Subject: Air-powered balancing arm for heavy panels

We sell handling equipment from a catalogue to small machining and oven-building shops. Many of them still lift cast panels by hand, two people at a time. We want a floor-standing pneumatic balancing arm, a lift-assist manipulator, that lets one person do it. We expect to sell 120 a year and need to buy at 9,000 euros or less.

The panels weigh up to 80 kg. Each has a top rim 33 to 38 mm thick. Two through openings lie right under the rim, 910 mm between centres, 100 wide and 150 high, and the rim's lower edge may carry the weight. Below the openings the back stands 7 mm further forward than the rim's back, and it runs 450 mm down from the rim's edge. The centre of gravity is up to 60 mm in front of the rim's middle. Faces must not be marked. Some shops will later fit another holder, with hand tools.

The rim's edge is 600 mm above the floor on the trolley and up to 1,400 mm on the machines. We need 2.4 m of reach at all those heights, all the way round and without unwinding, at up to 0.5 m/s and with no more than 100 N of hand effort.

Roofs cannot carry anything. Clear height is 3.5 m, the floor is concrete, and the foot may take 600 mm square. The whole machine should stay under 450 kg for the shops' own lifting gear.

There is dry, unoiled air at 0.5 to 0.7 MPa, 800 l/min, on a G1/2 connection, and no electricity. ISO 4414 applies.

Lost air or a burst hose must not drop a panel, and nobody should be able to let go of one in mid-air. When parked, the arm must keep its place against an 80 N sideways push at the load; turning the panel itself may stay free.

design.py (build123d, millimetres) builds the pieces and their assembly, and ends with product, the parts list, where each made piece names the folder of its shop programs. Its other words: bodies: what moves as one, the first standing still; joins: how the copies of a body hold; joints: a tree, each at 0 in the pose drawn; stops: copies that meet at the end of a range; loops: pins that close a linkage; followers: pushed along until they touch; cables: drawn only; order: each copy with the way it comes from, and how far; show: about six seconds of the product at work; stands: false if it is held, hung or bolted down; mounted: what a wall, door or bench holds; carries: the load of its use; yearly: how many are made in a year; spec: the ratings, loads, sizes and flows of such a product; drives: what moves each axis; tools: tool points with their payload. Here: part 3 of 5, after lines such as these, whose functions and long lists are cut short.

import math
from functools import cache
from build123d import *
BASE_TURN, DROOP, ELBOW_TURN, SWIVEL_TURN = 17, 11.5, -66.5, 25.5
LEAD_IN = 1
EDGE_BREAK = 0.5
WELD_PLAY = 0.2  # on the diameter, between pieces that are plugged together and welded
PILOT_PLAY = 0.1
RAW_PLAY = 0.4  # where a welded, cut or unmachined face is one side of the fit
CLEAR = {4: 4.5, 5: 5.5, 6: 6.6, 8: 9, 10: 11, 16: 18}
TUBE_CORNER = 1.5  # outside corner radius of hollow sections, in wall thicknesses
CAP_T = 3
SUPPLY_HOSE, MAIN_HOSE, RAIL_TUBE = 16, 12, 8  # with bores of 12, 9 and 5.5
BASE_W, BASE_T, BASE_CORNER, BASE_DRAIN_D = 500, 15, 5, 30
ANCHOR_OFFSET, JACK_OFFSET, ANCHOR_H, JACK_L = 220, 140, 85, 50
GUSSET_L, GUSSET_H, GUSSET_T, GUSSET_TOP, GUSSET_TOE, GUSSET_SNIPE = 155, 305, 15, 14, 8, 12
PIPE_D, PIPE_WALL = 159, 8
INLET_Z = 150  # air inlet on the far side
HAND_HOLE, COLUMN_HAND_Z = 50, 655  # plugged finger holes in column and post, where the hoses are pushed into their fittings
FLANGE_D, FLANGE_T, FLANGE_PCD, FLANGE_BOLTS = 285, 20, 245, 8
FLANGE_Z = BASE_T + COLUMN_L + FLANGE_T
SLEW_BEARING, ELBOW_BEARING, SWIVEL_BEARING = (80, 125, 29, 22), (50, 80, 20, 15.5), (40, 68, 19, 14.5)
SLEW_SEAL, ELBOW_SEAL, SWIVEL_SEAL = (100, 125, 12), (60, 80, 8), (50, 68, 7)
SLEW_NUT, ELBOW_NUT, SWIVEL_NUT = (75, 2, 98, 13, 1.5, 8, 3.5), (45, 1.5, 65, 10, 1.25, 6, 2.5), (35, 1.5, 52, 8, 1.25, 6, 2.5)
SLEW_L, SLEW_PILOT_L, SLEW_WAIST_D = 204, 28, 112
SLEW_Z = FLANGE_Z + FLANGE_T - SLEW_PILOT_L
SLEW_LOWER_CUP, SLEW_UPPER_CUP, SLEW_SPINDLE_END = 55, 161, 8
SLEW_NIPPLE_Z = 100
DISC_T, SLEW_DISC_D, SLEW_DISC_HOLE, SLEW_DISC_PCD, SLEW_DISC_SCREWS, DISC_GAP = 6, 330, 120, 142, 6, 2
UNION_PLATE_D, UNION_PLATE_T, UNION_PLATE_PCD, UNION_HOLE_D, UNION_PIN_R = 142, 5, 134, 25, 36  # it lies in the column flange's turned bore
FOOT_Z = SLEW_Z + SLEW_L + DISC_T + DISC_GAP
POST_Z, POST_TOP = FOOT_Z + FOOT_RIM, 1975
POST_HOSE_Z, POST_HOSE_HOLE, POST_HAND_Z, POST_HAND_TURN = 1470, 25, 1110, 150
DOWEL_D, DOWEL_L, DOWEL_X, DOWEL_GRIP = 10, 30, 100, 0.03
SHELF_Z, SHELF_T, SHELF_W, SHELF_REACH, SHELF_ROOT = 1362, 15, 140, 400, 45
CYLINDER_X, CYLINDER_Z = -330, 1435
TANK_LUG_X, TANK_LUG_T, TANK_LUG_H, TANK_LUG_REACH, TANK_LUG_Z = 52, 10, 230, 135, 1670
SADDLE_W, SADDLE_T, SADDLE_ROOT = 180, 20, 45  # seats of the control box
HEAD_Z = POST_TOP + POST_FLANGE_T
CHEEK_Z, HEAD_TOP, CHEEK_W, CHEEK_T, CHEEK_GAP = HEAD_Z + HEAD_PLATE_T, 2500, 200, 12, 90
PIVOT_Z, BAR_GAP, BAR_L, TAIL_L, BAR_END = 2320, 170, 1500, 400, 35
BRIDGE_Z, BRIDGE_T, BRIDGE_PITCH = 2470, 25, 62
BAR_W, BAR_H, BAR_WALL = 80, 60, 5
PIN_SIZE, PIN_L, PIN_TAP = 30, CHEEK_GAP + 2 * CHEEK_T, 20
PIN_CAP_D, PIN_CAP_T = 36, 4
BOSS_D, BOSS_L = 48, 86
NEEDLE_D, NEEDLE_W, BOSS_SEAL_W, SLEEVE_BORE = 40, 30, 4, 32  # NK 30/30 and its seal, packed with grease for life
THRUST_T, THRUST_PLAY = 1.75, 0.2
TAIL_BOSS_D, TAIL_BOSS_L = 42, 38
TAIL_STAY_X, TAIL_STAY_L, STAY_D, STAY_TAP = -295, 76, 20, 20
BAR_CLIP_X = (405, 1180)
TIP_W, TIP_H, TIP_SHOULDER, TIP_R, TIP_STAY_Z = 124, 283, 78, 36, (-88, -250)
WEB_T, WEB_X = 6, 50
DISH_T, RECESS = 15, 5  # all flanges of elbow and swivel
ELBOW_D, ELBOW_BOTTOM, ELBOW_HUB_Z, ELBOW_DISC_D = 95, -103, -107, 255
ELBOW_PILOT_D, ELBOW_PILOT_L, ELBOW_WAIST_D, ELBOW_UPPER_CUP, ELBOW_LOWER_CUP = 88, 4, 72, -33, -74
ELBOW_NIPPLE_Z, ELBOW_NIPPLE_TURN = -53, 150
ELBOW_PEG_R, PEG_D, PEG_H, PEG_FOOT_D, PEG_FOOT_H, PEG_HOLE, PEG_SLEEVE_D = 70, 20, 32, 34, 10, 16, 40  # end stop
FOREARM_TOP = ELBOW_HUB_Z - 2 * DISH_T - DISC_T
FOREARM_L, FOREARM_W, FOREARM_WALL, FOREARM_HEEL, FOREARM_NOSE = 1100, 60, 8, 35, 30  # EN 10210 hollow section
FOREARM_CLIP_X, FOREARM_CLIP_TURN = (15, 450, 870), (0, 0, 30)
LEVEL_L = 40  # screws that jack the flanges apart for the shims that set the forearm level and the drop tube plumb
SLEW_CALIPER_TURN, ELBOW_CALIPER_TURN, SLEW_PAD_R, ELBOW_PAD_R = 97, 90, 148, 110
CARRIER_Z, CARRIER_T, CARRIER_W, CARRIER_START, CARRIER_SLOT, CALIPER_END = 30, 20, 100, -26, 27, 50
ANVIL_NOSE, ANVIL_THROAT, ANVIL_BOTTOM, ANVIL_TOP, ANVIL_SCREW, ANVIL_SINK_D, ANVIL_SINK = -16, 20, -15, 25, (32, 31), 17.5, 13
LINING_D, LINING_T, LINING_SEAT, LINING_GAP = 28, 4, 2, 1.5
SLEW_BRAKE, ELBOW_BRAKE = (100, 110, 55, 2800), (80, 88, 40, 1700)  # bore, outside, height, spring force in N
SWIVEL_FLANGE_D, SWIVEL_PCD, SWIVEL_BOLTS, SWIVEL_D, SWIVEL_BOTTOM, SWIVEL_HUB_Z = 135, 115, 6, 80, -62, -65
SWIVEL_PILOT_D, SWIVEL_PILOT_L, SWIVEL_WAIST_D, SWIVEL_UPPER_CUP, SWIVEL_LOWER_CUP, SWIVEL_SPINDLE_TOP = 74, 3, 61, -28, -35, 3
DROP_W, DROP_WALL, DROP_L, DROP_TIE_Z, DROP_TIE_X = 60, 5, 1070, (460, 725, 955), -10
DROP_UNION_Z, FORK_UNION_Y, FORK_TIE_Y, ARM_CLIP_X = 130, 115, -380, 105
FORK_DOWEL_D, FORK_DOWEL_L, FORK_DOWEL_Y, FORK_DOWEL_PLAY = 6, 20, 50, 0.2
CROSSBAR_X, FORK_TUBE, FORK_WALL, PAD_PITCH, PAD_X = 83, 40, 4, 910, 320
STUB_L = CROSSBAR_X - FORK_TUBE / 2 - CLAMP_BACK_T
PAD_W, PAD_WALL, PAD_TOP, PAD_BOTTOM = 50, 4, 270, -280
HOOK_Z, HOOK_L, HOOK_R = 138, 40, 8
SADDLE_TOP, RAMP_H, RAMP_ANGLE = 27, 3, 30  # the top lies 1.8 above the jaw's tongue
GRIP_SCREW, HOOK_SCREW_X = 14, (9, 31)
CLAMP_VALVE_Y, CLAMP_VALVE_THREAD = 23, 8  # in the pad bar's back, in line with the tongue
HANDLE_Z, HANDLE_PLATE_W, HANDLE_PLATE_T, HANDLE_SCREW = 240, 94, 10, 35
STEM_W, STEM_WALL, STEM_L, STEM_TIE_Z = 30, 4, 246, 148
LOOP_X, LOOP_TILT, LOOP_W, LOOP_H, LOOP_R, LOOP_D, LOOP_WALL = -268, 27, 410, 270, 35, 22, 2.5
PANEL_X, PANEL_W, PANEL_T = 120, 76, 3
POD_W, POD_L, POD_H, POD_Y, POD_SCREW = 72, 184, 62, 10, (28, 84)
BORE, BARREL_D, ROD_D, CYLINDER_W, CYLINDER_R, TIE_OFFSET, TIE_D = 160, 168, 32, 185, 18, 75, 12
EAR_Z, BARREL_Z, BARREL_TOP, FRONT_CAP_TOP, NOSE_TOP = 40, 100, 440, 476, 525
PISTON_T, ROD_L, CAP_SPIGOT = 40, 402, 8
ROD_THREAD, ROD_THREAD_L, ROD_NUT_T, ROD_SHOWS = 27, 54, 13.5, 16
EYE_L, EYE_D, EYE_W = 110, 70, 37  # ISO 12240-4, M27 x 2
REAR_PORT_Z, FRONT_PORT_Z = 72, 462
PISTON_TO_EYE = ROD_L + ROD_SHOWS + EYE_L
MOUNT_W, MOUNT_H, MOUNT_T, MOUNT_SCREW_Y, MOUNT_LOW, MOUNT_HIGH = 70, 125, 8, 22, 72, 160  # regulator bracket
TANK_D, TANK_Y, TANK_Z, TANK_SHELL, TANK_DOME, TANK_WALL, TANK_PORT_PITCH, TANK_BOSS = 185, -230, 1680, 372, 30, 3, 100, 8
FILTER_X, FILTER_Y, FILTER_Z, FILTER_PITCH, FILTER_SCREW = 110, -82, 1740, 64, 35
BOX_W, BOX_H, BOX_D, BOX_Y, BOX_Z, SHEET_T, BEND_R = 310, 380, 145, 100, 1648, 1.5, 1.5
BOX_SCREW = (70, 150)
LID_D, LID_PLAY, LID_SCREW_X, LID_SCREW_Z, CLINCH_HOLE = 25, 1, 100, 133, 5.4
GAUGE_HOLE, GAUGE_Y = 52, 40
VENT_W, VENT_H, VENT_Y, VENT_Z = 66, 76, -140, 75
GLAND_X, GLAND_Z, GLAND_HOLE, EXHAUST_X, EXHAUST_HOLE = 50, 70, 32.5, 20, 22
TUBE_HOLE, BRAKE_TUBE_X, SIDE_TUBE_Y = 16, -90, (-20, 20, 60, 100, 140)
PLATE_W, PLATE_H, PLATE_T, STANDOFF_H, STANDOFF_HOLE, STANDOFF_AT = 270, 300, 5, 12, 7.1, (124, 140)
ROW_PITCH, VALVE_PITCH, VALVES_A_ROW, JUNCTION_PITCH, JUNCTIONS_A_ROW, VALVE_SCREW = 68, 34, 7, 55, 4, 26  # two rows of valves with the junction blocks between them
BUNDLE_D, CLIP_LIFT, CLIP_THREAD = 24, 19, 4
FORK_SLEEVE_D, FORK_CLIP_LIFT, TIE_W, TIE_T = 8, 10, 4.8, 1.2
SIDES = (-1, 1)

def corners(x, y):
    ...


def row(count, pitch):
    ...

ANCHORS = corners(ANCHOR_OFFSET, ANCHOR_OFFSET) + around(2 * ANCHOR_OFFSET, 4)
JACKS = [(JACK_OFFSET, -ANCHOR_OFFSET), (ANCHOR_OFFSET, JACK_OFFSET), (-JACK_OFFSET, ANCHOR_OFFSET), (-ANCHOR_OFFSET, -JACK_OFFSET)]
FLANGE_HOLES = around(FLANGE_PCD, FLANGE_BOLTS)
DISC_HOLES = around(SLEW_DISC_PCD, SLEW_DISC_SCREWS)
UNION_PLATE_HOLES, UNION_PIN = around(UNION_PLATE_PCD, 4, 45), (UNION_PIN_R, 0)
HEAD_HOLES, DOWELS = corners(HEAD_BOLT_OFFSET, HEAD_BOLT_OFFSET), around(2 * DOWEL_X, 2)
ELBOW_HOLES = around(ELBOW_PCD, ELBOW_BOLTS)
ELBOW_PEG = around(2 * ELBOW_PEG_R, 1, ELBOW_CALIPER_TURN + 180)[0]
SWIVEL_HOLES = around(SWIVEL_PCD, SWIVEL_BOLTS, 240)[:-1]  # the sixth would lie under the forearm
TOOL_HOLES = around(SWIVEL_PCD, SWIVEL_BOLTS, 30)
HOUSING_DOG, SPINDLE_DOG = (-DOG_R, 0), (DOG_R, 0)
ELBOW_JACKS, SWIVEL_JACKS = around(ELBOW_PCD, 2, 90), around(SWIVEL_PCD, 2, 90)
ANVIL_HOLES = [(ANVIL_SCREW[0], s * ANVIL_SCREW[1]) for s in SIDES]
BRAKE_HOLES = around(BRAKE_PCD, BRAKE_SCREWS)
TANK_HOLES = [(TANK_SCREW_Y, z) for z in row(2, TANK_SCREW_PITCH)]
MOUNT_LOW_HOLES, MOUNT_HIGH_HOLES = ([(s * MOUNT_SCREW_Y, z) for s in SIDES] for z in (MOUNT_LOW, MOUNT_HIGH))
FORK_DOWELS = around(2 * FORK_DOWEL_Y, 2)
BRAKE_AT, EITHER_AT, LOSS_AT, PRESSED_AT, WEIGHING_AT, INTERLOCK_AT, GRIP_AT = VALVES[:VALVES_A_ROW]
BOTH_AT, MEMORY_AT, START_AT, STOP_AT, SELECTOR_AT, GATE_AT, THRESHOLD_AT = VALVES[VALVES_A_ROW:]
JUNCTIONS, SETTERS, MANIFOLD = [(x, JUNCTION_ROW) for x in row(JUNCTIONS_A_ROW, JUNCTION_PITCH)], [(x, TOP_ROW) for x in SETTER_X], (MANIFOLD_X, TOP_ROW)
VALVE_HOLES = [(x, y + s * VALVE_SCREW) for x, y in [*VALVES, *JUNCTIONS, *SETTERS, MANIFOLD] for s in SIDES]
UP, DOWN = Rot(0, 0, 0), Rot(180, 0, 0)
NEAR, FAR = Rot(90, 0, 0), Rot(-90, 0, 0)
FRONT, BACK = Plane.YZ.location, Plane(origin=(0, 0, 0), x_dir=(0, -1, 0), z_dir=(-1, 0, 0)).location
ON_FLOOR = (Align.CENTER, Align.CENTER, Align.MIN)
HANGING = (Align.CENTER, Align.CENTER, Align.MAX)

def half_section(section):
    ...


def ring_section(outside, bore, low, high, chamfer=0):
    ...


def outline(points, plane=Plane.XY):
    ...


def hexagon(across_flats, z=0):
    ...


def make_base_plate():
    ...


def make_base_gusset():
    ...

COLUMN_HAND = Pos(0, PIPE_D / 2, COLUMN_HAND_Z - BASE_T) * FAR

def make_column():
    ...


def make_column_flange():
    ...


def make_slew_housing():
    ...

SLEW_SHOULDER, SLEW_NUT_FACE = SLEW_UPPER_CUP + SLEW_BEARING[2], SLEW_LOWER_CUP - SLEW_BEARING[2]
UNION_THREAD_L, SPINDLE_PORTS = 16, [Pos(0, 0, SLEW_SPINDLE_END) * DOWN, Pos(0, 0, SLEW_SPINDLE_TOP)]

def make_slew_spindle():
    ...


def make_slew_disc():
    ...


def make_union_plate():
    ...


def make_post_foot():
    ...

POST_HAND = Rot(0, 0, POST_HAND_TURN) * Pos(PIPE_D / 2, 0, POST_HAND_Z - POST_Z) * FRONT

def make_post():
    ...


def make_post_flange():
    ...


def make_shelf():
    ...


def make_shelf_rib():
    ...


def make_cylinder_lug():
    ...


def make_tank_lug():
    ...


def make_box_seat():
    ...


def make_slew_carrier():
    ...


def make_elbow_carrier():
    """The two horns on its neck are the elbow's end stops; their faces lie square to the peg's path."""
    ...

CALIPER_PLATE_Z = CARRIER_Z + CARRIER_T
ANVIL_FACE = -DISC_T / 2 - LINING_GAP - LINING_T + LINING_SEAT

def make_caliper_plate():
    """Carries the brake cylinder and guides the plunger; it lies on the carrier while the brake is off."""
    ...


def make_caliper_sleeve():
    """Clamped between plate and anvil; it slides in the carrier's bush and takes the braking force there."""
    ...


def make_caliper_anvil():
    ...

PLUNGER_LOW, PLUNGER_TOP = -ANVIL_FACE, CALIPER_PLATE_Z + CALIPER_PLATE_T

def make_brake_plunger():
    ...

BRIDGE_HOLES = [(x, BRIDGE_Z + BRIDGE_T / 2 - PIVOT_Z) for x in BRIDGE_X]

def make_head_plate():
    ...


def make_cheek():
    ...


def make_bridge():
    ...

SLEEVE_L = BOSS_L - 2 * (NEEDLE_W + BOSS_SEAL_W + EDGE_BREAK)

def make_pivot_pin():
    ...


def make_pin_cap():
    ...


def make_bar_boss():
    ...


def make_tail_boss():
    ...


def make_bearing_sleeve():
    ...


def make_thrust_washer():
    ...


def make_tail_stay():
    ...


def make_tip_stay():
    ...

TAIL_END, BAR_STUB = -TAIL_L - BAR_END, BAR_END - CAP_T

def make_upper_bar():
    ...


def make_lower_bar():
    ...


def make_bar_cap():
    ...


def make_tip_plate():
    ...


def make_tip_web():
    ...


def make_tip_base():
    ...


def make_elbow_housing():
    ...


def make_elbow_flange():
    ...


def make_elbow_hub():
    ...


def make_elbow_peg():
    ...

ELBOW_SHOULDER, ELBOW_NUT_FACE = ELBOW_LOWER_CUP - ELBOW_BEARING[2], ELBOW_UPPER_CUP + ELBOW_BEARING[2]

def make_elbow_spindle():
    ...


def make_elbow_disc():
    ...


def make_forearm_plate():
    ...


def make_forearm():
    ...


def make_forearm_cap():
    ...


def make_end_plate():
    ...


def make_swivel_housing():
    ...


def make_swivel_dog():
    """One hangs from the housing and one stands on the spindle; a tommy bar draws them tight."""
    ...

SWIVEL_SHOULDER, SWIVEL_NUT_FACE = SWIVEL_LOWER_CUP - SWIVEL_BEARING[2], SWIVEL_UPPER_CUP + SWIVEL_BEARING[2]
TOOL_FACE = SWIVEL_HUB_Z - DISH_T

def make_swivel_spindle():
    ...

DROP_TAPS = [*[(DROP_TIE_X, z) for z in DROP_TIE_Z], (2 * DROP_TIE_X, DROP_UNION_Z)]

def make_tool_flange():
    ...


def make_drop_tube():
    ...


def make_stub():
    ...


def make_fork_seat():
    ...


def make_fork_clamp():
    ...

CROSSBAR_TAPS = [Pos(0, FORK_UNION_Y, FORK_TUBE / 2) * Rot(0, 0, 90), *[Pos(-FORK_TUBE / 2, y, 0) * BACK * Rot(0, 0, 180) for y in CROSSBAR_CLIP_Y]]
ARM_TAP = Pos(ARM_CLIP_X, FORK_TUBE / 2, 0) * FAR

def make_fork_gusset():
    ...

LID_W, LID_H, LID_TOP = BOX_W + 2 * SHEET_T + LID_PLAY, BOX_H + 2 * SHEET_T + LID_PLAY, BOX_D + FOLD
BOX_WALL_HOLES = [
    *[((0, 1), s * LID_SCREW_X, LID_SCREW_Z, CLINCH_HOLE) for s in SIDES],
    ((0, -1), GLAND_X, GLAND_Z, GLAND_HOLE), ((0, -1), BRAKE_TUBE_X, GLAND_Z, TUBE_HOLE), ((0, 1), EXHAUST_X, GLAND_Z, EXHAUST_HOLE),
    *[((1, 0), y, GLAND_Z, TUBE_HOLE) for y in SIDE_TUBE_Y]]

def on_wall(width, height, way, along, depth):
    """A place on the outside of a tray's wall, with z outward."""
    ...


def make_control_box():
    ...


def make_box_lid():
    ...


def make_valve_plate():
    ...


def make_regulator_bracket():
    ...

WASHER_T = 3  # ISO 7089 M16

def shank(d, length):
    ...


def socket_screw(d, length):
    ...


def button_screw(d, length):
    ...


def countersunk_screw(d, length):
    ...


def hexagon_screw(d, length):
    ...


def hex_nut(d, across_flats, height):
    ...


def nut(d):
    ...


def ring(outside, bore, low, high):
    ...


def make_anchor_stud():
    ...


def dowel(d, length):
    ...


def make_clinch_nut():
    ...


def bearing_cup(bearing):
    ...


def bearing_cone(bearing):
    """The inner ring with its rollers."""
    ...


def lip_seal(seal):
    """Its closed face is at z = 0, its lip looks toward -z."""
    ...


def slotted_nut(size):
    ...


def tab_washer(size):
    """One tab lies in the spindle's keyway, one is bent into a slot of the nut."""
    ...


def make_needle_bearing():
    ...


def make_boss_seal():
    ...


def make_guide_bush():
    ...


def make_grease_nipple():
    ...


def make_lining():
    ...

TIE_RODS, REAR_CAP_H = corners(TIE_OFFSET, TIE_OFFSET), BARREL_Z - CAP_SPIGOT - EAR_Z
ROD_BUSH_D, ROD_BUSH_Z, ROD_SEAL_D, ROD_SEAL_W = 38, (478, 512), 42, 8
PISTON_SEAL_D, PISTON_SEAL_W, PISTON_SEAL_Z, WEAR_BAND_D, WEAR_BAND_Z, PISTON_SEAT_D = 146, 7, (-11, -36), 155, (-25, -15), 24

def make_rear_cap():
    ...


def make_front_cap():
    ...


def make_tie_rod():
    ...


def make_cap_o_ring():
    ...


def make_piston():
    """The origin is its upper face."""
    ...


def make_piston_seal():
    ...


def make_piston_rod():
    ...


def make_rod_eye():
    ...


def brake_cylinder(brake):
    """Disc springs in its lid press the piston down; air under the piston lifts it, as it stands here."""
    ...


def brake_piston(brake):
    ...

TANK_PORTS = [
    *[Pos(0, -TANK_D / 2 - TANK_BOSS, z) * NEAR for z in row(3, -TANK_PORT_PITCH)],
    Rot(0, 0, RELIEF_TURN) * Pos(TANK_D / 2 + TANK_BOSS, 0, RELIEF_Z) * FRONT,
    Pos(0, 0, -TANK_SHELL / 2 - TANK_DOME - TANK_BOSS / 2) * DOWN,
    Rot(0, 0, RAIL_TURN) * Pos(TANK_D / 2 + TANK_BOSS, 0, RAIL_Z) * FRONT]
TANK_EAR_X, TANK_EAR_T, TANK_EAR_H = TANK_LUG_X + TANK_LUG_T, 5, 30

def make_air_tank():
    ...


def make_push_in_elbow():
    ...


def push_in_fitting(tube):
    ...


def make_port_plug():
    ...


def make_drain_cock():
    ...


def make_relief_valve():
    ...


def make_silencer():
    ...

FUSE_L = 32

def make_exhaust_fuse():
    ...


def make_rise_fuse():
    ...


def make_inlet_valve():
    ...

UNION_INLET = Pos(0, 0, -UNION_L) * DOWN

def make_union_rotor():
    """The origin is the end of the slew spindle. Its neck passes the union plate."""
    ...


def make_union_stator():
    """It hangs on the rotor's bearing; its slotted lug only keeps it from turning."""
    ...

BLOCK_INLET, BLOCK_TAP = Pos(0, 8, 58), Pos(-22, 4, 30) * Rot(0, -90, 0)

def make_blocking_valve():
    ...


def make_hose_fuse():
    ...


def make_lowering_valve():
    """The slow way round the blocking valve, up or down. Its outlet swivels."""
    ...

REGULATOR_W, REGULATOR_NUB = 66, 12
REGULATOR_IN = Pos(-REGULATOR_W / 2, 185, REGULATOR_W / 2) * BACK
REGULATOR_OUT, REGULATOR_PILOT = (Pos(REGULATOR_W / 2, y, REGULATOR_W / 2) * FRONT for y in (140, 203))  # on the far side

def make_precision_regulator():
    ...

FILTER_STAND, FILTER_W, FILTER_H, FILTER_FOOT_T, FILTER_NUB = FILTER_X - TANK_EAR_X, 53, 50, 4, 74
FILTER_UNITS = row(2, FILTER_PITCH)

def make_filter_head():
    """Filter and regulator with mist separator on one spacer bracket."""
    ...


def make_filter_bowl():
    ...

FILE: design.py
def make_filter_gauge():
    with BuildPart() as part:
        revolve(half_section([(0, 0), (14, 0), (14, 8), (42, 8, 2), (42, 30), (38, 30), (38, 28), (0, 28)]), Axis.Z)
    return part.part


GAUGE_DEPTH = 28


def make_box_gauge():
    with BuildPart() as part:
        revolve(half_section([*shank(GAUGE_HOLE, GAUGE_DEPTH), (62, 0), (62, 6, 2), (50, 6), (50, 4), (0, 4)]), Axis.Z)
    return part.part


VALVE_H, VALVE_L, VALVE_NUB, VALVE_PORT_PITCH, SETTER_PORT_X, MANIFOLD_PITCH = 30, 62, 10, 13, 22, (16, 22)
MANIFOLD_PORTS = [(x, y) for y in row(2, MANIFOLD_PITCH[1]) for x in row(4, MANIFOLD_PITCH[0])]
GALLERIES = [[(x, y) for x in row(3, VALVE_PORT_PITCH)] for y in row(3, VALVE_PORT_PITCH)]
VALVE_PORTS = dict(zip("XYABPR", [(x, y) for y in row(3, VALVE_PORT_PITCH) for x in row(2, VALVE_PORT_PITCH)]))


def valve_block(width, ports):
    """A block with push-in ports on top and two screw holes."""
    with BuildPart() as part:
        Box(width, VALVE_L, VALVE_H, align=ON_FLOOR)
        chamfer(part.edges().filter_by(Axis.Z), 2)
        with Locations(*[(x, y, VALVE_H) for x, y in ports]):
            Cylinder(5, VALVE_NUB, align=ON_FLOOR)
        with Locations(*[(0, s * VALVE_SCREW) for s in SIDES]):
            Hole(CLEAR[4] / 2)
    return part.part


def pilot_valve(ports):
    """An exhaust that has no port blows off inside the box, which breathes through its vent."""
    return valve_block(28, [VALVE_PORTS[name] for name in ports])


def make_junction_block():
    return valve_block(44, [place for gallery in GALLERIES for place in gallery])


def make_manifold():
    return valve_block(68, MANIFOLD_PORTS)


def make_setting_regulator():
    with BuildPart() as part:
        add(valve_block(58, [(s * SETTER_PORT_X, 0) for s in SIDES]))
        revolve(half_section([(0, VALVE_H), (30, VALVE_H), (28, 60), (24, 60), (24, 64), (28, 64), (28, 86, 2), (0, 86)]), Axis.Z)
    return part.part


EXHAUST_LIFT, EXHAUST_STUB = 27, 14


def make_exhaust_cleaner():
    with BuildPart() as part:
        revolve(half_section([*shank(EXHAUST_HOLE, EXHAUST_STUB), (32, 0), (32, EXHAUST_LIFT + 14, 4), (0, EXHAUST_LIFT + 14)]), Axis.Z)
        with Locations(Pos(0, 0, EXHAUST_LIFT) * FAR):
            add(exhaust_body())
    return part.part


def exhaust_body():
    with BuildPart() as body:
        revolve(half_section([(0, 0), (26, 0), (26, 30), (50, 30, 4), (46, 165, 8), (26, 165), (26, 172), (32, 172, 2), (32, 196, 8), (0, 196)]), Axis.Z)
    return body.part


def make_vent():
    """A louvred filter that snaps into the wall."""
    inner = (VENT_H - WELD_PLAY, VENT_W - WELD_PLAY)
    with BuildPart() as part:
        Box(VENT_H + 10, VENT_W + 10, 4, align=ON_FLOOR)
        fillet(part.edges().filter_by(Axis.Z), 5)
        for s in SIDES:
            barb = [(0, 0), (0, -SHEET_T), (0.5, -SHEET_T), (0, -8), (-1.2, -8), (-1.2, 0)]
            extrude(outline([(s * (inner[0] / 2 + x), z) for x, z in barb], Plane.XZ), inner[1] / 2, both=True)
        with GridLocations(0, 9, 1, 7):
            Box(VENT_H - 10, 4, 10, mode=Mode.SUBTRACT)
    return part.part


def gland(thread, bore):
    with BuildPart() as part:
        revolve(half_section([(0, -9), (thread, -9, EDGE_BREAK), (thread, 8), (1.12 * thread, 8), (1.12 * thread, 22, 2), (0, 22)]), Axis.Z)
        extrude(hexagon(1.15 * thread), 5)
        Hole(bore / 2)
    return part.part


def grommet(hole, bore, wall):
    with BuildPart() as part:
        revolve(half_section([(bore, 2), (hole + 5, 2, LEAD_IN), (hole + 5, 0), (hole, 0), (hole, -wall), (hole + 2, -wall), (hole - 1, -wall - 3), (bore, -wall - 3)]), Axis.Z)
    return part.part


CLIP_STUD = 5


def hose_clip(width, tail=0):
    """A band round the bundle on a stud; the bundle runs along x."""
    with BuildPart() as part:
        revolve(half_section([*shank(CLIP_THREAD, CLIP_STUD), (14, 0), (14, 6), (0, 6)]), Axis.Z)
        with Locations(Pos(0, 0, CLIP_LIFT) * FRONT):
            Cylinder(BUNDLE_D / 2 + 4, width)
            if tail:
                Box(tail, 5, width / 2, align=(Align.MIN, Align.CENTER, Align.CENTER))
            Hole((BUNDLE_D + 0.5) / 2)
    return part.part


def make_tube_clip():
    """The tube runs along x."""
    with BuildPart() as part:
        revolve(half_section([*shank(CLIP_THREAD, CLIP_STUD), (9, 0), (9, 5), (0, 5)]), Axis.Z)
        with Locations(Pos(0, 0, FORK_CLIP_LIFT) * FRONT):
            Cylinder(FORK_SLEEVE_D / 2 + 2, 6)
            Hole((FORK_SLEEVE_D + 0.5) / 2)
    return part.part


TIE_EYE, TIE_TAIL = FORK_TUBE / 2 + FORK_SLEEVE_D / 2 + 1, 22


def make_cable_tie():
    """Round the crossbar and the tube that lies on it."""
    with BuildPart() as part:
        with BuildSketch():
            with Locations((-FORK_SLEEVE_D, TIE_EYE)):
                Rectangle(FORK_SLEEVE_D, FORK_SLEEVE_D)
                Rectangle(TIE_TAIL, TIE_T, align=(Align.MAX, Align.CENTER))
            for grow, mode in ((TIE_T, Mode.ADD), (0, Mode.SUBTRACT)):
                RectangleRounded(FORK_TUBE + 2 * grow, FORK_TUBE + 2 * grow, TUBE_CORNER * FORK_WALL + grow, mode=mode)
                with Locations((0, TIE_EYE - FORK_SLEEVE_D / 2)):
                    SlotCenterToCenter(FORK_SLEEVE_D, FORK_SLEEVE_D + 0.5 + 2 * grow, rotation=90, mode=mode)
        extrude(amount=TIE_W / 2, both=True)
    return part.part


UNION_LIFT, UNION_LEG = 15, 14


def make_tube_union():
    with BuildPart() as part:
        revolve(half_section([*shank(CLIP_THREAD, CLIP_STUD), (12, 0), (12, 5), (22, 5, 3), (22, UNION_LIFT + 10, 5), (0, UNION_LIFT + 10)]), Axis.Z)
        with Locations(Pos(0, 0, UNION_LIFT) * FRONT):
            Cylinder(6.5, 2 * UNION_LEG)
    return part.part


# Presence valve; x runs forward from the saddle's middle, y up from the grip cylinder's axis
SENSOR_T, SENSOR_L, SENSOR_TOP, SENSOR_BOTTOM, SENSOR_PORT_Y = 15, 36, 14, -22, -27
LEVER_PIVOT, LEVER_W, LEVER_R, LEVER_PIN = (13, 19), 8, 3, 3
ROLLER_D, ROLLER_PROUD = 12, 3
ROLLER_AT = (-5, SADDLE_TOP + ROLLER_PROUD - ROLLER_D / 2)
LEVER_L = math.dist(LEVER_PIVOT, ROLLER_AT)
LEVER_SWING = math.degrees(math.asin((ROLLER_AT[1] - LEVER_PIVOT[1]) / LEVER_L) - math.asin((SENSOR_TOP + ROLLER_D / 2 - LEVER_PIVOT[1]) / LEVER_L))


def make_presence_valve():
    """Either face can lie on the saddle."""
    with BuildPart() as part:
        with BuildSketch():
            with Locations((LEVER_PIVOT[0], SENSOR_TOP)):
                SlotCenterToCenter(2 * (LEVER_PIVOT[1] - SENSOR_TOP), 2 * LEVER_R + 2, rotation=90)
        extrude(amount=SENSOR_T / 2, both=True)
        Box(SENSOR_L, 2 * SADDLE_TOP, LEVER_W + RAW_PLAY, mode=Mode.SUBTRACT)
        with Locations((0, SENSOR_BOTTOM)):
            Box(SENSOR_L, SENSOR_TOP - SENSOR_BOTTOM, SENSOR_T, align=(Align.CENTER, Align.MIN, Align.CENTER))
        chamfer(part.edges().filter_by(Axis.Z).group_by(Axis.Y)[0], 3)
        with Locations(LEVER_PIVOT):
            Cylinder(LEVER_PIN / 2, SENSOR_T)
        with Locations(Pos(0, SENSOR_PORT_Y, 0) * FRONT):
            Cylinder(6.5, HOOK_L)
        with Locations(*[(z - HOOK_L / 2, 0) for z in HOOK_SCREW_X]):
            Hole(CLEAR[4] / 2)
    return part.part


def make_presence_lever():
    """Hinged at the front, below the saddle's top, so that a rim which is drawn in folds it down. Its heel is its upper stop; the roller is drawn as one with it"""
    with BuildPart() as part:
        with BuildSketch():
            SlotCenterPoint([(a + b) / 2 for a, b in zip(LEVER_PIVOT, ROLLER_AT)], LEVER_PIVOT, 2 * LEVER_R)
            with Locations(ROLLER_AT):
                Circle(ROLLER_D / 2)
            with Locations((LEVER_PIVOT[0] + 1, SENSOR_TOP)):
                Rectangle(LEVER_R, LEVER_PIVOT[1] - SENSOR_TOP, align=(Align.MIN, Align.MIN))
            with Locations(LEVER_PIVOT):
                Circle((LEVER_PIN + PILOT_PLAY) / 2, mode=Mode.SUBTRACT)
        extrude(amount=LEVER_W / 2, both=True)
    return part.part


BUTTON_THREAD, BUTTON_NECK, BUTTON_VALVE_W, BUTTON_VALVE_H, BUTTON_PORT_X, POD_GLAND_Z, POD_WALL = 22, 13, 28, 26, 7, -44, 2.5


def button_head(cap_d, cap_top):
    with BuildPart() as part:
        revolve(half_section([*shank(BUTTON_THREAD, BUTTON_NECK), (29, 0), (29, 6, LEAD_IN), (18, 6), (18, cap_top - 6), (cap_d, cap_top - 6), (cap_d, cap_top, 2), (0, cap_top)]), Axis.Z)
    return part.part


def make_release_button():
    """Its cap lies sunk in a collar."""
    with BuildPart() as part:
        add(button_head(22, 13))
        revolve(half_section(ring_section(29, 24, 3, 19)), Axis.Z)
    return part.part


BUTTON_IN, BUTTON_ON, BUTTON_OUT, STOP_IN = (-BUTTON_PORT_X, BUTTON_PORT_X), (-BUTTON_PORT_X, -BUTTON_PORT_X), (BUTTON_PORT_X, 0), (-BUTTON_PORT_X, 0)


def button_valve(*ports):
    with BuildPart() as part:
        Box(BUTTON_VALVE_W, BUTTON_VALVE_W, BUTTON_VALVE_H, align=HANGING)
        Hole(BUTTON_THREAD / 2, BUTTON_NECK)
        with Locations(*[(x, y, -BUTTON_VALVE_H) for x, y in ports]):
            Hole(3 / 2, 5)
    return part.part


def make_button_pod():
    with BuildPart() as part:
        Box(POD_W, POD_L, POD_H, align=HANGING)
        fillet(part.edges().filter_by(Axis.Z), 5)
        chamfer(part.edges().group_by(Axis.Z)[0], 2)
        with BuildSketch():
            RectangleRounded(POD_W - 2 * POD_WALL, POD_L - 2 * POD_WALL, POD_WALL)
            with Locations(*corners(POD_SCREW[0] + 1, POD_SCREW[1] + 1)):
                Rectangle(12, 12, mode=Mode.SUBTRACT)
        extrude(amount=POD_WALL - POD_H, mode=Mode.SUBTRACT)
        with Locations(*corners(*POD_SCREW)):
            Hole(4 / 2, 12)
        with Locations(Pos(0, POD_L / 2, POD_GLAND_Z) * FAR):
            Hole(16 / 2, 2 * POD_WALL)
    return part.part


# ---------------------------------------------------------------- where the links stand

WORLD = Pos(0, 0, 0)
BASE = Rot(0, 0, BASE_TURN)
SLEW = Pos(0, 0, SLEW_Z)
UPPER = Pos(0, 0, PIVOT_Z) * Rot(0, DROOP, 0)
LOWER = Pos(0, 0, -BAR_GAP) * UPPER
TIP = Pos((UPPER * Pos(BAR_L, 0, 0)).position)
ELBOW = TIP * Pos(0, 0, -TIP_H - DISH_T)
FORE = ELBOW * Rot(0, 0, ELBOW_TURN)
FOREARM = FORE * Pos(0, 0, FOREARM_TOP - FOREARM_W / 2)
SWIVEL = FOREARM * Pos(FOREARM_L, 0, -FOREARM_W / 2 - DISH_T)
TOOL = SWIVEL * Rot(0, 0, SWIVEL_TURN)
FORK = TOOL * Pos(0, 0, TOOL_FACE - DISH_T - DROP_L)
PADS = [FORK * Pos(PAD_X, s * PAD_PITCH / 2, 0) for s in SIDES]
HOOKS = [pad * Pos(0, 0, HOOK_Z) * FRONT for pad in PADS]
SADDLE_SIDES = [hook * Pos(s * PAD_W / 2, 0, HOOK_L / 2) * Rot(0, 90 * s, 0) for hook, s in zip(HOOKS, SIDES)]
SENSORS = [hook * Pos(s * (PAD_W + SENSOR_T) / 2, 0, HOOK_L / 2) * Rot(0, -90, 0) for hook, s in zip(HOOKS, SIDES)]
FEELERS = [hook * Pos(0, CLAMP_VALVE_Y, -PAD_W) * Rot(0, 180, 0) for hook in HOOKS]
CROSSBAR = FORK * Pos(CROSSBAR_X, 0, 0)
ARMS = [CROSSBAR * Pos(0, s * PAD_PITCH / 2, 0) * look for s, look in zip(SIDES, (DOWN, UP))]
FORK_UNION, FORK_CLIPS = CROSSBAR * CROSSBAR_TAPS[0], [*[CROSSBAR * place for place in CROSSBAR_TAPS[1:]], *[arm * ARM_TAP for arm in ARMS]]
DROP_UNION = FORK * Pos(DROP_TAPS[-1][0], -DROP_W / 2, DROP_UNION_Z) * NEAR
HANDLE = FORK * Pos(0, 0, HANDLE_Z)
STEM = HANDLE * Pos(-DROP_W / 2 - HANDLE_PLATE_T, 0, 0) * BACK
LOOP = HANDLE * Pos(LOOP_X, 0, 0) * Rot(0, LOOP_TILT, 0) * BACK

PANEL = LOOP * Pos(PANEL_X, -LOOP_H / 2, -PANEL_T / 2)
POD = PANEL * Pos(0, POD_Y, 0)
CALIPERS = [
    SLEW * Rot(0, 0, SLEW_CALIPER_TURN) * Pos(SLEW_PAD_R, 0, SLEW_L + DISC_T / 2),
    ELBOW * Rot(0, 0, ELBOW_CALIPER_TURN) * Pos(ELBOW_PAD_R, 0, ELBOW_HUB_Z - DISH_T - DISC_T / 2)]
BRAKE_SEATS = [caliper * Pos(0, 0, PLUNGER_TOP) for caliper in CALIPERS]
UNION = SLEW * Pos(0, 0, SLEW_SPINDLE_END)
UNION_FITTINGS = [UNION * UNION_INLET, SLEW * SPINDLE_PORTS[1]]
HAND_HOLES = [BASE * Pos(0, 0, BASE_T) * COLUMN_HAND, Pos(0, 0, POST_Z) * POST_HAND]
TAIL_PIN = (UPPER * Pos(-TAIL_L, 0, 0)).position
PIN_TO_PIN = TAIL_PIN - Vector(CYLINDER_X, 0, CYLINDER_Z)
CYLINDER = Pos(CYLINDER_X, 0, CYLINDER_Z) * Rot(0, math.degrees(math.atan2(PIN_TO_PIN.X, PIN_TO_PIN.Z)), 0)
EYE = CYLINDER * Pos(0, 0, PIN_TO_PIN.length)
PISTON = EYE * Pos(0, 0, -PISTON_TO_EYE)
MOUNT = CYLINDER * Pos(CYLINDER_W / 2, 0, 0) * FRONT
REGULATOR = MOUNT * Pos(0, 0, MOUNT_T)
BLOCKER = CYLINDER * Pos(-CYLINDER_W / 2, 0, FRONT_PORT_Z) * BACK
REAR_PORT = CYLINDER * Pos(0, CYLINDER_W / 2, REAR_PORT_Z) * FAR
TANK = Pos(0, TANK_Y, TANK_Z)
TANK_ELBOWS = [TANK * port * Rot(0, 0, turn) for port, turn in zip(TANK_PORTS, (-20, 20))]
FILTER = Pos(TANK_EAR_X, FILTER_Y, FILTER_Z) * FRONT
POST_PORT = Pos(PIPE_D / 2, 0, POST_HOSE_Z) * FRONT
BOX = Plane(origin=(0, BOX_Y, BOX_Z), x_dir=(-1, 0, 0), z_dir=(0, 1, 0)).location
VALVE_DECK = BOX * Pos(0, 0, STANDOFF_H + PLATE_T)
LID = BOX * Pos(0, -LID_PLAY / 2, LID_TOP) * Rot(0, 180, 0)  # it hangs on the box's roof and is screwed down there
WALL_PORTS = [BOX * on_wall(BOX_W, BOX_H, *hole[:3]) for hole in BOX_WALL_HOLES]
LID_PORTS, (BUNDLE_PORT, BRAKE_PORT, EXHAUST_PORT), SIDE_PORTS = WALL_PORTS[:2], WALL_PORTS[2:5], WALL_PORTS[5:]
BAR_PIVOTS = [UPPER, UPPER * Pos(BAR_L, 0, 0), LOWER, LOWER * Pos(BAR_L, 0, 0)]
PINS = [*BAR_PIVOTS, Pos(CYLINDER_X, 0, CYLINDER_Z), UPPER * Pos(-TAIL_L, 0, 0)]
BAR_CLIPS = [LOWER * Pos(x, 0, -BAR_H / 2) * DOWN for x in BAR_CLIP_X]
FOREARM_CLIPS = [FOREARM * Pos(x, 0, -FOREARM_W / 2) * DOWN * Rot(0, 0, turn) for x, turn in zip(FOREARM_CLIP_X, FOREARM_CLIP_TURN)]
FACES = list(zip(SIDES, (NEAR, FAR)))


def both_sides(frame, y):
    """Two places that look outward, y to each side of the arm's plane."""
    return [frame * Pos(0, s * y, 0) * look for s, look in FACES]


def on_holes(frame, holes, z, look=UP):
    return [frame * Pos(x, y, z) * look for x, y in holes]


def side_plates(frame):
    return [frame * Pos(0, y, 0) * NEAR for y in (-CHEEK_GAP / 2, CHEEK_GAP / 2 + CHEEK_T)]


def each(places, piece):
    return [place * piece for place in places]


if __name__ == "__main__":
    washer, fork_gusset = ring(30, 17, 0, WASHER_T), make_fork_gusset()
    inside_corner = (CROSSBAR_X + FORK_TUBE / 2, (PAD_PITCH - FORK_TUBE) / 2)
    assembly = Compound(children=[
        BASE * make_base_plate(),  # Base plate-1
        *each([BASE * Rot(0, 0, 45 + 90 * k) * Pos(PIPE_D / 2, GUSSET_T / 2, BASE_T) * NEAR for k in range(4)], make_base_gusset()),  # Base gusset
        BASE * Pos(0, 0, BASE_T) * make_column(),  # Column-1
        *each([BASE * Pos(0, 0, z) for z in (FLANGE_Z - FLANGE_T, FLANGE_Z)], make_column_flange()),  # Column flange
        *each(on_holes(BASE, ANCHORS, 0), make_anchor_stud()),  # Anchor stud
        *each(on_holes(BASE, ANCHORS, BASE_T), washer),  # Anchor washer
        *each(on_holes(BASE, ANCHORS, BASE_T + WASHER_T), nut(16)),  # Anchor nut
        *each(on_holes(BASE, JACKS, JACK_L), hexagon_screw(16, JACK_L)),  # Jack screw
        *each(on_holes(BASE, JACKS, BASE_T), nut(16)),  # Jack nut
        BASE * Pos(0, PIPE_D / 2, INLET_Z) * Rot(0, 180, 0) * FAR * make_inlet_valve(),  # Inlet valve-1
        *each(on_holes(BASE, FLANGE_HOLES, FLANGE_Z + FLANGE_T), washer),  # Column washer
        *each(on_holes(BASE, FLANGE_HOLES, FLANGE_Z + FLANGE_T + WASHER_T), socket_screw(16, 60)),  # Column bolt
        *each(on_holes(BASE, FLANGE_HOLES, FLANGE_Z - FLANGE_T, DOWN), nut(16)),  # Column nut
        SLEW * make_slew_housing(),  # Slew housing-1
        *each([SLEW * Pos(0, 0, SLEW_UPPER_CUP), SLEW * Pos(0, 0, SLEW_LOWER_CUP) * DOWN], bearing_cup(SLEW_BEARING)),  # Slew cup
        *each([SLEW * Pos(0, 0, SLEW_UPPER_CUP), SLEW * Pos(0, 0, SLEW_LOWER_CUP) * DOWN], bearing_cone(SLEW_BEARING)),  # Slew cone
        SLEW * Pos(0, 0, SLEW_L) * lip_seal(SLEW_SEAL),  # Slew seal-1
        *each([SLEW * Pos(0, PIPE_D / 2, SLEW_NIPPLE_Z) * FAR, ELBOW * Rot(0, 0, ELBOW_NIPPLE_TURN) * Pos(ELBOW_D / 2, 0, ELBOW_NIPPLE_Z) * FRONT], make_grease_nipple()),  # Grease nipple
        SLEW * Pos(0, 0, SLEW_L) * make_slew_disc(),  # Slew disc-1
        *each(on_holes(SLEW, DISC_HOLES, SLEW_L + DISC_T), countersunk_screw(6, 16)),  # Disc screw
        SLEW * Pos(0, 0, -UNION_PLATE_T) * make_union_plate(),  # Union plate-1
        *each(on_holes(SLEW, UNION_PLATE_HOLES, -UNION_PLATE_T, DOWN), socket_screw(4, 10)),  # Union plate screw
        UNION * make_union_stator(),  # Union stator-1
        UNION * make_union_rotor(),  # Union rotor-1
        SLEW * Pos(*UNION_PIN, 0) * hexagon_screw(6, 35),  # Union screw-1
        *each(UNION_FITTINGS, push_in_fitting(SUPPLY_HOSE)),  # Union fitting
        *each(HAND_HOLES, grommet(HAND_HOLE, 0, PIPE_WALL + 5)),  # Hole plug
        SLEW * make_slew_spindle(),  # Slew spindle-1
        SLEW * Pos(0, 0, SLEW_NUT_FACE) * DOWN * tab_washer(SLEW_NUT),  # Slew tab washer-1
        SLEW * Pos(0, 0, SLEW_NUT_FACE) * DOWN * slotted_nut(SLEW_NUT),  # Slew nut-1
        Pos(0, 0, FOOT_Z) * make_post_foot(),  # Post foot-1
        Pos(0, 0, POST_Z) * make_post(),  # Post-1
        POST_PORT * grommet(POST_HOSE_HOLE, SUPPLY_HOSE + 0.5, PIPE_WALL + 1),  # Post grommet-1
        Pos(0, 0, POST_TOP) * make_post_flange(),  # Post flange-1
        *each(on_holes(WORLD, DOWELS, POST_TOP + 3), dowel(DOWEL_D, DOWEL_L)),  # Dowel
        Pos(0, 0, SHELF_Z) * make_shelf(),  # Shelf-1
        Pos(-PIPE_D / 2, GUSSET_T / 2, SHELF_Z) * NEAR * make_shelf_rib(),  # Shelf rib-1
        *each(side_plates(PINS[4]), make_cylinder_lug()),  # Cylinder lug
        *each([Pos(x, 0, TANK_LUG_Z) * FRONT for x in (-TANK_EAR_X, TANK_LUG_X)], make_tank_lug()),  # Tank lug
        *each([Pos(0, 0, BOX_Z + s * BOX_SCREW[1] - SADDLE_T / 2) for s in SIDES], make_box_seat()),  # Box seat
        CALIPERS[0] * Pos(0, 0, CARRIER_Z) * make_slew_carrier(),  # Slew carrier-1
        CALIPERS[1] * Pos(0, 0, CARRIER_Z) * make_elbow_carrier(),  # Elbow carrier-1
        *each([place for c in CALIPERS for place in on_holes(c, ANVIL_HOLES, CARRIER_Z)], make_guide_bush()),  # Guide bush
        *each([c * Pos(0, 0, CALIPER_PLATE_Z) for c in CALIPERS], make_caliper_plate()),  # Caliper plate
        *each([place for c in CALIPERS for place in on_holes(c, ANVIL_HOLES, ANVIL_TOP)], make_caliper_sleeve()),  # Caliper sleeve
        *each(CALIPERS, make_caliper_anvil()),  # Caliper anvil
        *each([place for c in CALIPERS for place in on_holes(c, ANVIL_HOLES, ANVIL_BOTTOM + ANVIL_SINK, DOWN)], socket_screw(10, 65)),  # Anvil screw
        BRAKE_SEATS[0] * brake_cylinder(SLEW_BRAKE),  # Slew brake cylinder-1
        BRAKE_SEATS[1] * brake_cylinder(ELBOW_BRAKE),  # Elbow brake cylinder-1
        BRAKE_SEATS[0] * brake_piston(SLEW_BRAKE),  # Slew brake piston-1
        BRAKE_SEATS[1] * brake_piston(ELBOW_BRAKE),  # Elbow brake piston-1
        *each([place for c in CALIPERS for place in on_holes(c, BRAKE_HOLES, CALIPER_PLATE_Z, DOWN)], countersunk_screw(6, 25)),  # Brake screw
        *each(CALIPERS, make_brake_plunger()),  # Brake plunger
        *each([c * Pos(0, 0, z) for c in CALIPERS for z in (ANVIL_FACE - LINING_SEAT, DISC_T / 2 + LINING_GAP)], make_lining()),  # Lining
        Pos(0, 0, HEAD_Z) * make_head_plate(),  # Head plate-1
        *each(side_plates(Pos(0, 0, PIVOT_Z)), make_cheek()),  # Cheek
        *each(on_holes(WORLD, HEAD_HOLES, CHEEK_Z), socket_screw(16, 55)),  # Head bolt
        *each(on_holes(WORLD, HEAD_HOLES, POST_TOP, DOWN), nut(16)),  # Head nut
        Pos(0, 0, BRIDGE_Z) * make_bridge(),  # Bridge-1
        *each([place for x, z in BRIDGE_HOLES for place in both_sides(Pos(x, 0, PIVOT_Z + z), PIN_L / 2)], socket_screw(10, 30)),  # Bridge screw
        *each([pin * Pos(0, -PIN_L / 2, 0) * FAR for pin in PINS], make_pivot_pin()),  # Pivot pin
        *each([place for pin in PINS for place in both_sides(pin, PIN_L / 2)], make_pin_cap()),  # Pin cap
        *each([place for pin in PINS for place in both_sides(pin, PIN_L / 2 + PIN_CAP_T)], button_screw(10, 20)),  # Pin screw
        *each([place for pin in BAR_PIVOTS for place in both_sides(pin, CHEEK_GAP / 2 - THRUST_T)], make_thrust_washer()),  # Thrust washer
        UPPER * make_upper_bar(),  # Upper bar-1
        LOWER * make_lower_bar(),  # Lower bar-1
        *each([pin * Pos(0, -BOSS_L / 2, 0) * FAR for pin in BAR_PIVOTS], make_bar_boss()),  # Bar boss
        *each([pin * Pos(0, -SLEEVE_L / 2, 0) * FAR for pin in BAR_PIVOTS], make_bearing_sleeve()),  # Bearing sleeve
        *each([place for pin in BAR_PIVOTS for place in both_sides(pin, SLEEVE_L / 2)], make_needle_bearing()),  # Needle bearing
        *each([place for pin in BAR_PIVOTS for place in both_sides(pin, SLEEVE_L / 2 + NEEDLE_W)], make_boss_seal()),  # Boss seal
        *each([bar * Pos(x, 0, 0) * FRONT for bar, x in ((UPPER, BAR_L + BAR_STUB), (LOWER, BAR_L + BAR_STUB), (LOWER, -BAR_END))], make_bar_cap()),  # Bar cap
        *each(both_sides(PINS[5], PIN_L / 2 - TAIL_BOSS_L), make_tail_boss()),  # Tail boss
        UPPER * Pos(TAIL_STAY_X, BAR_WALL - BAR_W / 2, 0) * FAR * make_tail_stay(),  # Tail stay-1
        UPPER * Pos(TAIL_STAY_X, -BAR_W / 2, 0) * NEAR * socket_screw(10, 20),  # Tail screw-1
        *each([*BAR_CLIPS, *FOREARM_CLIPS], hose_clip(28)),  # Hose clip
        CYLINDER * make_rear_cap(),  # Rear cap-1
        CYLINDER * ring(BARREL_D, BORE, BARREL_Z - CAP_SPIGOT, BARREL_TOP + CAP_SPIGOT),  # Barrel-1
        CYLINDER * make_front_cap(),  # Front cap-1
        *each(on_holes(CYLINDER, TIE_RODS, 0), make_tie_rod()),  # Tie rod
        *each([CYLINDER * Pos(0, 0, z) for z in (BARREL_Z - CAP_SPIGOT / 2, BARREL_TOP + CAP_SPIGOT / 2)], make_cap_o_ring()),  # Cap O-ring
        CYLINDER * ring(ROD_BUSH_D, ROD_D + PILOT_PLAY, *ROD_BUSH_Z),  # Rod bush-1
        CYLINDER * ring(ROD_SEAL_D, ROD_D - 1.4, NOSE_TOP - ROD_SEAL_W, NOSE_TOP),  # Rod seal-1
        PISTON * make_piston(),  # Piston-1
        *each([PISTON * Pos(0, 0, PISTON_SEAL_Z[0]), PISTON * Pos(0, 0, PISTON_SEAL_Z[1] + PISTON_SEAL_W) * DOWN], make_piston_seal()),  # Piston seal
        PISTON * ring(BORE - PILOT_PLAY, WEAR_BAND_D, *WEAR_BAND_Z),  # Wear band-1
        PISTON * make_piston_rod(),  # Piston rod-1
        EYE * Pos(0, 0, -EYE_L) * DOWN * hex_nut(ROD_THREAD, 41, ROD_NUT_T),  # Rod nut-1
        EYE * make_rod_eye(),  # Rod eye-1
        BLOCKER * make_blocking_valve(),  # Blocking valve-1
        BLOCKER * BLOCK_INLET * make_hose_fuse(),  # Hose fuse-1
        BLOCKER * BLOCK_TAP * make_lowering_valve(),  # Lowering valve-1
        REAR_PORT * make_exhaust_fuse(),  # Exhaust fuse-1
        REAR_PORT * Pos(0, 0, FUSE_L) * make_silencer(),  # Silencer-1
        MOUNT * make_regulator_bracket(),  # Regulator bracket-1
        *each(on_holes(MOUNT, MOUNT_LOW_HOLES, MOUNT_T), socket_screw(6, 16)),  # Bracket screw
        REGULATOR * make_precision_regulator(),  # Precision regulator-1
        REGULATOR * REGULATOR_IN * push_in_fitting(MAIN_HOSE),  # Regulator fitting-1
        REGULATOR * REGULATOR_OUT * make_rise_fuse(),  # Rise fuse-1
        *each(on_holes(REGULATOR, MOUNT_HIGH_HOLES, REGULATOR_W), socket_screw(6, 75)),  # Regulator screw
        TANK * make_air_tank(),  # Air tank-1
        *each([Pos(s * (TANK_EAR_X + TANK_EAR_T), y, TANK_LUG_Z + z) * look for s, look in zip(SIDES, (BACK, FRONT)) for y, z in TANK_HOLES], socket_screw(8, 16)),  # Tank screw
        TANK_ELBOWS[0] * make_push_in_elbow(),  # Tank outlet-1
        TANK_ELBOWS[1] * make_push_in_elbow(),  # Tank check valve-1
        TANK * TANK_PORTS[2] * make_port_plug(),  # Tank plug-1
        TANK * TANK_PORTS[3] * make_relief_valve(),  # Relief valve-1
        TANK * TANK_PORTS[4] * make_drain_cock(),  # Drain cock-1
        TANK * TANK_PORTS[5] * push_in_fitting(RAIL_TUBE),  # Rail fitting-1
        FILTER * make_filter_head(),  # Filter head-1
        *each([FILTER * Pos(x, -FILTER_H / 2, FILTER_STAND) * FAR for x in FILTER_UNITS], make_filter_bowl()),  # Filter bowl
        FILTER * Pos(FILTER_UNITS[0], 0, FILTER_STAND + FILTER_W / 2) * make_filter_gauge(),  # Filter gauge-1
        *each([FILTER * Pos(0, s * FILTER_SCREW, FILTER_FOOT_T) for s in SIDES], socket_screw(6, 12)),  # Filter screw
        BOX * make_control_box(),  # Control box-1
        *each(on_holes(BOX, corners(*BOX_SCREW), SHEET_T), socket_screw(8, 16)),  # Box screw
        *each(on_holes(BOX, corners(*STANDOFF_AT), 0), ring(STANDOFF_HOLE, 5, 0, STANDOFF_H)),  # Standoff
        *each([port * Pos(0, 0, -SHEET_T) * DOWN for port in LID_PORTS], make_clinch_nut()),  # Clinch nut
        BOX * Pos(0, 0, STANDOFF_H) * make_valve_plate(),  # Valve plate-1
        *each(on_holes(VALVE_DECK, corners(*STANDOFF_AT), 0), button_screw(5, 12)),  # Plate screw
        VALVE_DECK * Pos(*BRAKE_AT, 0) * pilot_valve("PAX"),  # Brake valve-1
        VALVE_DECK * Pos(*STOP_AT, 0) * pilot_valve("PABX"),  # Stop valve-1
        VALVE_DECK * Pos(*START_AT, 0) * pilot_valve("PAXY"),  # Start valve-1
        VALVE_DECK * Pos(*GRIP_AT, 0) * pilot_valve("PRABXY"),  # Grip valve-1
        *each(on_holes(VALVE_DECK, JUNCTIONS, 0), make_junction_block()),  # Junction block
        VALVE_DECK * Pos(*SELECTOR_AT, 0) * pilot_valve("PRAX"),  # Selector valve-1
        VALVE_DECK * Pos(*THRESHOLD_AT, 0) * pilot_valve("PAX"),  # Threshold valve-1
        VALVE_DECK * Pos(*INTERLOCK_AT, 0) * pilot_valve("PAX"),  # Interlock valve-1
        VALVE_DECK * Pos(*MEMORY_AT, 0) * pilot_valve("PABXY"),  # Memory valve-1
        VALVE_DECK * Pos(*LOSS_AT, 0) * pilot_valve("PRAX"),  # Loss valve-1
        VALVE_DECK * Pos(*WEIGHING_AT, 0) * pilot_valve("PRAX"),  # Weighing valve-1
        *each(on_holes(VALVE_DECK, [BOTH_AT, GATE_AT], 0), pilot_valve("AXY")),  # And valve
        *each(on_holes(VALVE_DECK, [EITHER_AT, PRESSED_AT], 0), pilot_valve("AXY")),  # Or valve
        *each(on_holes(VALVE_DECK, SETTERS, 0), make_setting_regulator()),  # Setting regulator
        VALVE_DECK * Pos(*MANIFOLD, 0) * make_manifold(),  # Manifold-1
        *each(on_holes(VALVE_DECK, VALVE_HOLES, VALVE_H), socket_screw(4, 35)),  # Valve screw
        BUNDLE_PORT * gland(32, BUNDLE_D + 0.5),  # Bundle gland-1
        BUNDLE_PORT * Pos(0, 0, -SHEET_T) * DOWN * hex_nut(32, 39, 6),  # Gland nut-1
        *each([BRAKE_PORT, *SIDE_PORTS], grommet(TUBE_HOLE, 8.5, SHEET_T)),  # Box grommet
        EXHAUST_PORT * Rot(0, 0, 180) * make_exhaust_cleaner(),  # Exhaust cleaner-1
        EXHAUST_PORT * Pos(0, 0, -SHEET_T) * DOWN * hex_nut(EXHAUST_HOLE, 27, 5),  # Exhaust nut-1
        BOX * on_wall(BOX_W, BOX_H, (-1, 0), VENT_Y, VENT_Z) * make_vent(),  # Vent-1
        LID * make_box_lid(),  # Box lid-1
        *each([port * Pos(0, 0, SHEET_T) for port in LID_PORTS], button_screw(4, 8)),  # Lid screw
        LID * Pos(0, GAUGE_Y, 0) * DOWN * make_box_gauge(),  # Box gauge-1
        LID * Pos(0, GAUGE_Y, SHEET_T) * ring(62, GAUGE_HOLE, 0, 6),  # Gauge ring-1
        *each(side_plates(TIP), make_tip_plate()),  # Tip plate
        TIP * Pos(WEB_X, 0, -TIP_H) * FRONT * make_tip_web(),  # Tip web-1
        *each([TIP * Pos(0, -CHEEK_GAP / 2, z) * FAR for z in TIP_STAY_Z], make_tip_stay()),  # Tip stay
        *each([place for z in TIP_STAY_Z for place in both_sides(TIP * Pos(0, 0, z), PIN_L / 2)], socket_screw(10, 30)),  # Tip screw
        ELBOW * make_tip_base(),  # Tip base-1
        *each(on_holes(ELBOW, ELBOW_HOLES, DISH_T), socket_screw(8, 40)),  # Elbow bolt
        *each(on_holes(ELBOW, ELBOW_HOLES, -DISH_T, DOWN), nut(8)),  # Elbow bolt nut
        ELBOW * Pos(0, 0, -DISH_T) * make_elbow_flange(),  # Elbow flange-1
        ELBOW * Rot(0, 0, ELBOW_NIPPLE_TURN) * make_elbow_housing(),  # Elbow housing-1
        *each([ELBOW * Pos(0, 0, ELBOW_UPPER_CUP), ELBOW * Pos(0, 0, ELBOW_LOWER_CUP) * DOWN], bearing_cup(ELBOW_BEARING)),  # Elbow cup
        *each([ELBOW * Pos(0, 0, ELBOW_UPPER_CUP), ELBOW * Pos(0, 0, ELBOW_LOWER_CUP) * DOWN], bearing_cone(ELBOW_BEARING)),  # Elbow cone
        ELBOW * Pos(0, 0, ELBOW_BOTTOM) * DOWN * lip_seal(ELBOW_SEAL),  # Elbow seal-1
        FORE * make_elbow_spindle(),  # Elbow spindle-1
        FORE * Pos(0, 0, ELBOW_NUT_FACE) * tab_washer(ELBOW_NUT),  # Elbow tab washer-1
        FORE * Pos(0, 0, ELBOW_NUT_FACE) * slotted_nut(ELBOW_NUT),  # Elbow nut-1
        FORE * Pos(0, 0, ELBOW_HUB_Z - DISH_T) * make_elbow_hub(),  # Elbow hub-1
        FORE * Pos(0, 0, FOREARM_TOP + DISH_T) * make_elbow_disc(),  # Elbow disc-1
        FORE * Pos(0, 0, FOREARM_TOP) * make_forearm_plate(),  # Forearm plate-1
        *each(on_holes(FORE, ELBOW_HOLES, ELBOW_HUB_Z), socket_screw(8, 35)),  # Hub screw
        FORE * Pos(*ELBOW_PEG, ELBOW_HUB_Z) * make_elbow_peg(),  # Elbow peg-1
        FORE * Pos(*ELBOW_PEG, ELBOW_HUB_Z) * ring(PEG_SLEEVE_D, PEG_D, PEG_FOOT_H, PEG_H),  # Peg sleeve-1
        *each([SWIVEL * Pos(*HOUSING_DOG, -DISH_T) * DOWN, TOOL * Pos(*SPINDLE_DOG, SWIVEL_HUB_Z)], make_swivel_dog()),  # Swivel dog
        FOREARM * make_forearm(),  # Forearm-1
        *each([FOREARM * Pos(x, 0, 0) * FRONT for x in (-FOREARM_HEEL, FOREARM_L + FOREARM_NOSE - CAP_T)], make_forearm_cap()),  # Forearm cap
        SWIVEL * make_end_plate(),  # End plate-1
        *each(on_holes(SWIVEL, SWIVEL_HOLES, DISH_T), socket_screw(8, 40)),  # Swivel bolt
        *each(on_holes(SWIVEL, SWIVEL_HOLES, -DISH_T, DOWN), nut(8)),  # Swivel bolt nut
        *each([*on_holes(FORE, ELBOW_JACKS, FOREARM_TOP + DISH_T - LEVEL_L, DOWN), *on_holes(SWIVEL, SWIVEL_JACKS, LEVEL_L)], socket_screw(8, LEVEL_L)),  # Levelling screw
        *each([*on_holes(FORE, ELBOW_JACKS, FOREARM_TOP, DOWN), *on_holes(SWIVEL, SWIVEL_JACKS, DISH_T)], nut(8)),  # Levelling nut
        SWIVEL * make_swivel_housing(),  # Swivel housing-1
        *each([SWIVEL * Pos(0, 0, SWIVEL_UPPER_CUP), SWIVEL * Pos(0, 0, SWIVEL_LOWER_CUP) * DOWN], bearing_cup(SWIVEL_BEARING)),  # Swivel cup
        *each([SWIVEL * Pos(0, 0, SWIVEL_UPPER_CUP), SWIVEL * Pos(0, 0, SWIVEL_LOWER_CUP) * DOWN], bearing_cone(SWIVEL_BEARING)),  # Swivel cone
        SWIVEL * Pos(0, 0, SWIVEL_BOTTOM) * DOWN * lip_seal(SWIVEL_SEAL),  # Swivel seal-1
        TOOL * make_swivel_spindle(),  # Swivel spindle-1
        TOOL * Pos(0, 0, SWIVEL_NUT_FACE) * tab_washer(SWIVEL_NUT),  # Swivel tab washer-1
        TOOL * Pos(0, 0, SWIVEL_NUT_FACE) * slotted_nut(SWIVEL_NUT),  # Swivel nut-1
        TOOL * Pos(0, 0, TOOL_FACE - DISH_T) * make_tool_flange(),  # Tool flange-1
        *each(on_holes(TOOL, TOOL_HOLES, TOOL_FACE - DISH_T, DOWN), socket_screw(8, 40)),  # Tool bolt
        *each(on_holes(TOOL, TOOL_HOLES, SWIVEL_HUB_Z), nut(8)),  # Tool bolt nut
        FORK * make_drop_tube(),  # Drop tube-1

        *each([*[FORK * Pos(x, -DROP_W / 2, z) * NEAR * Rot(0, 0, 90) for x, z in DROP_TAPS[:-1]], STEM * Pos(STEM_W / 2, 0, STEM_TIE_Z) * FRONT * Rot(0, 0, 90)], hose_clip(8, 32)),  # Hose tie
        *each([DROP_UNION, FORK_UNION], make_tube_union()),  # Tube union
        FORK * make_stub(),  # Stub-1
        FORK * Pos(STUB_L, 0, 0) * FRONT * make_fork_seat(),  # Fork seat-1
        *each(on_holes(FORK * Pos(STUB_L, 0, 0) * FRONT, FORK_DOWELS, 0), dowel(FORK_DOWEL_D, FORK_DOWEL_L)),  # Fork dowel
        FORK * Pos(inside_corner[0], 0, 0) * FRONT * make_fork_clamp(),  # Fork clamp-1
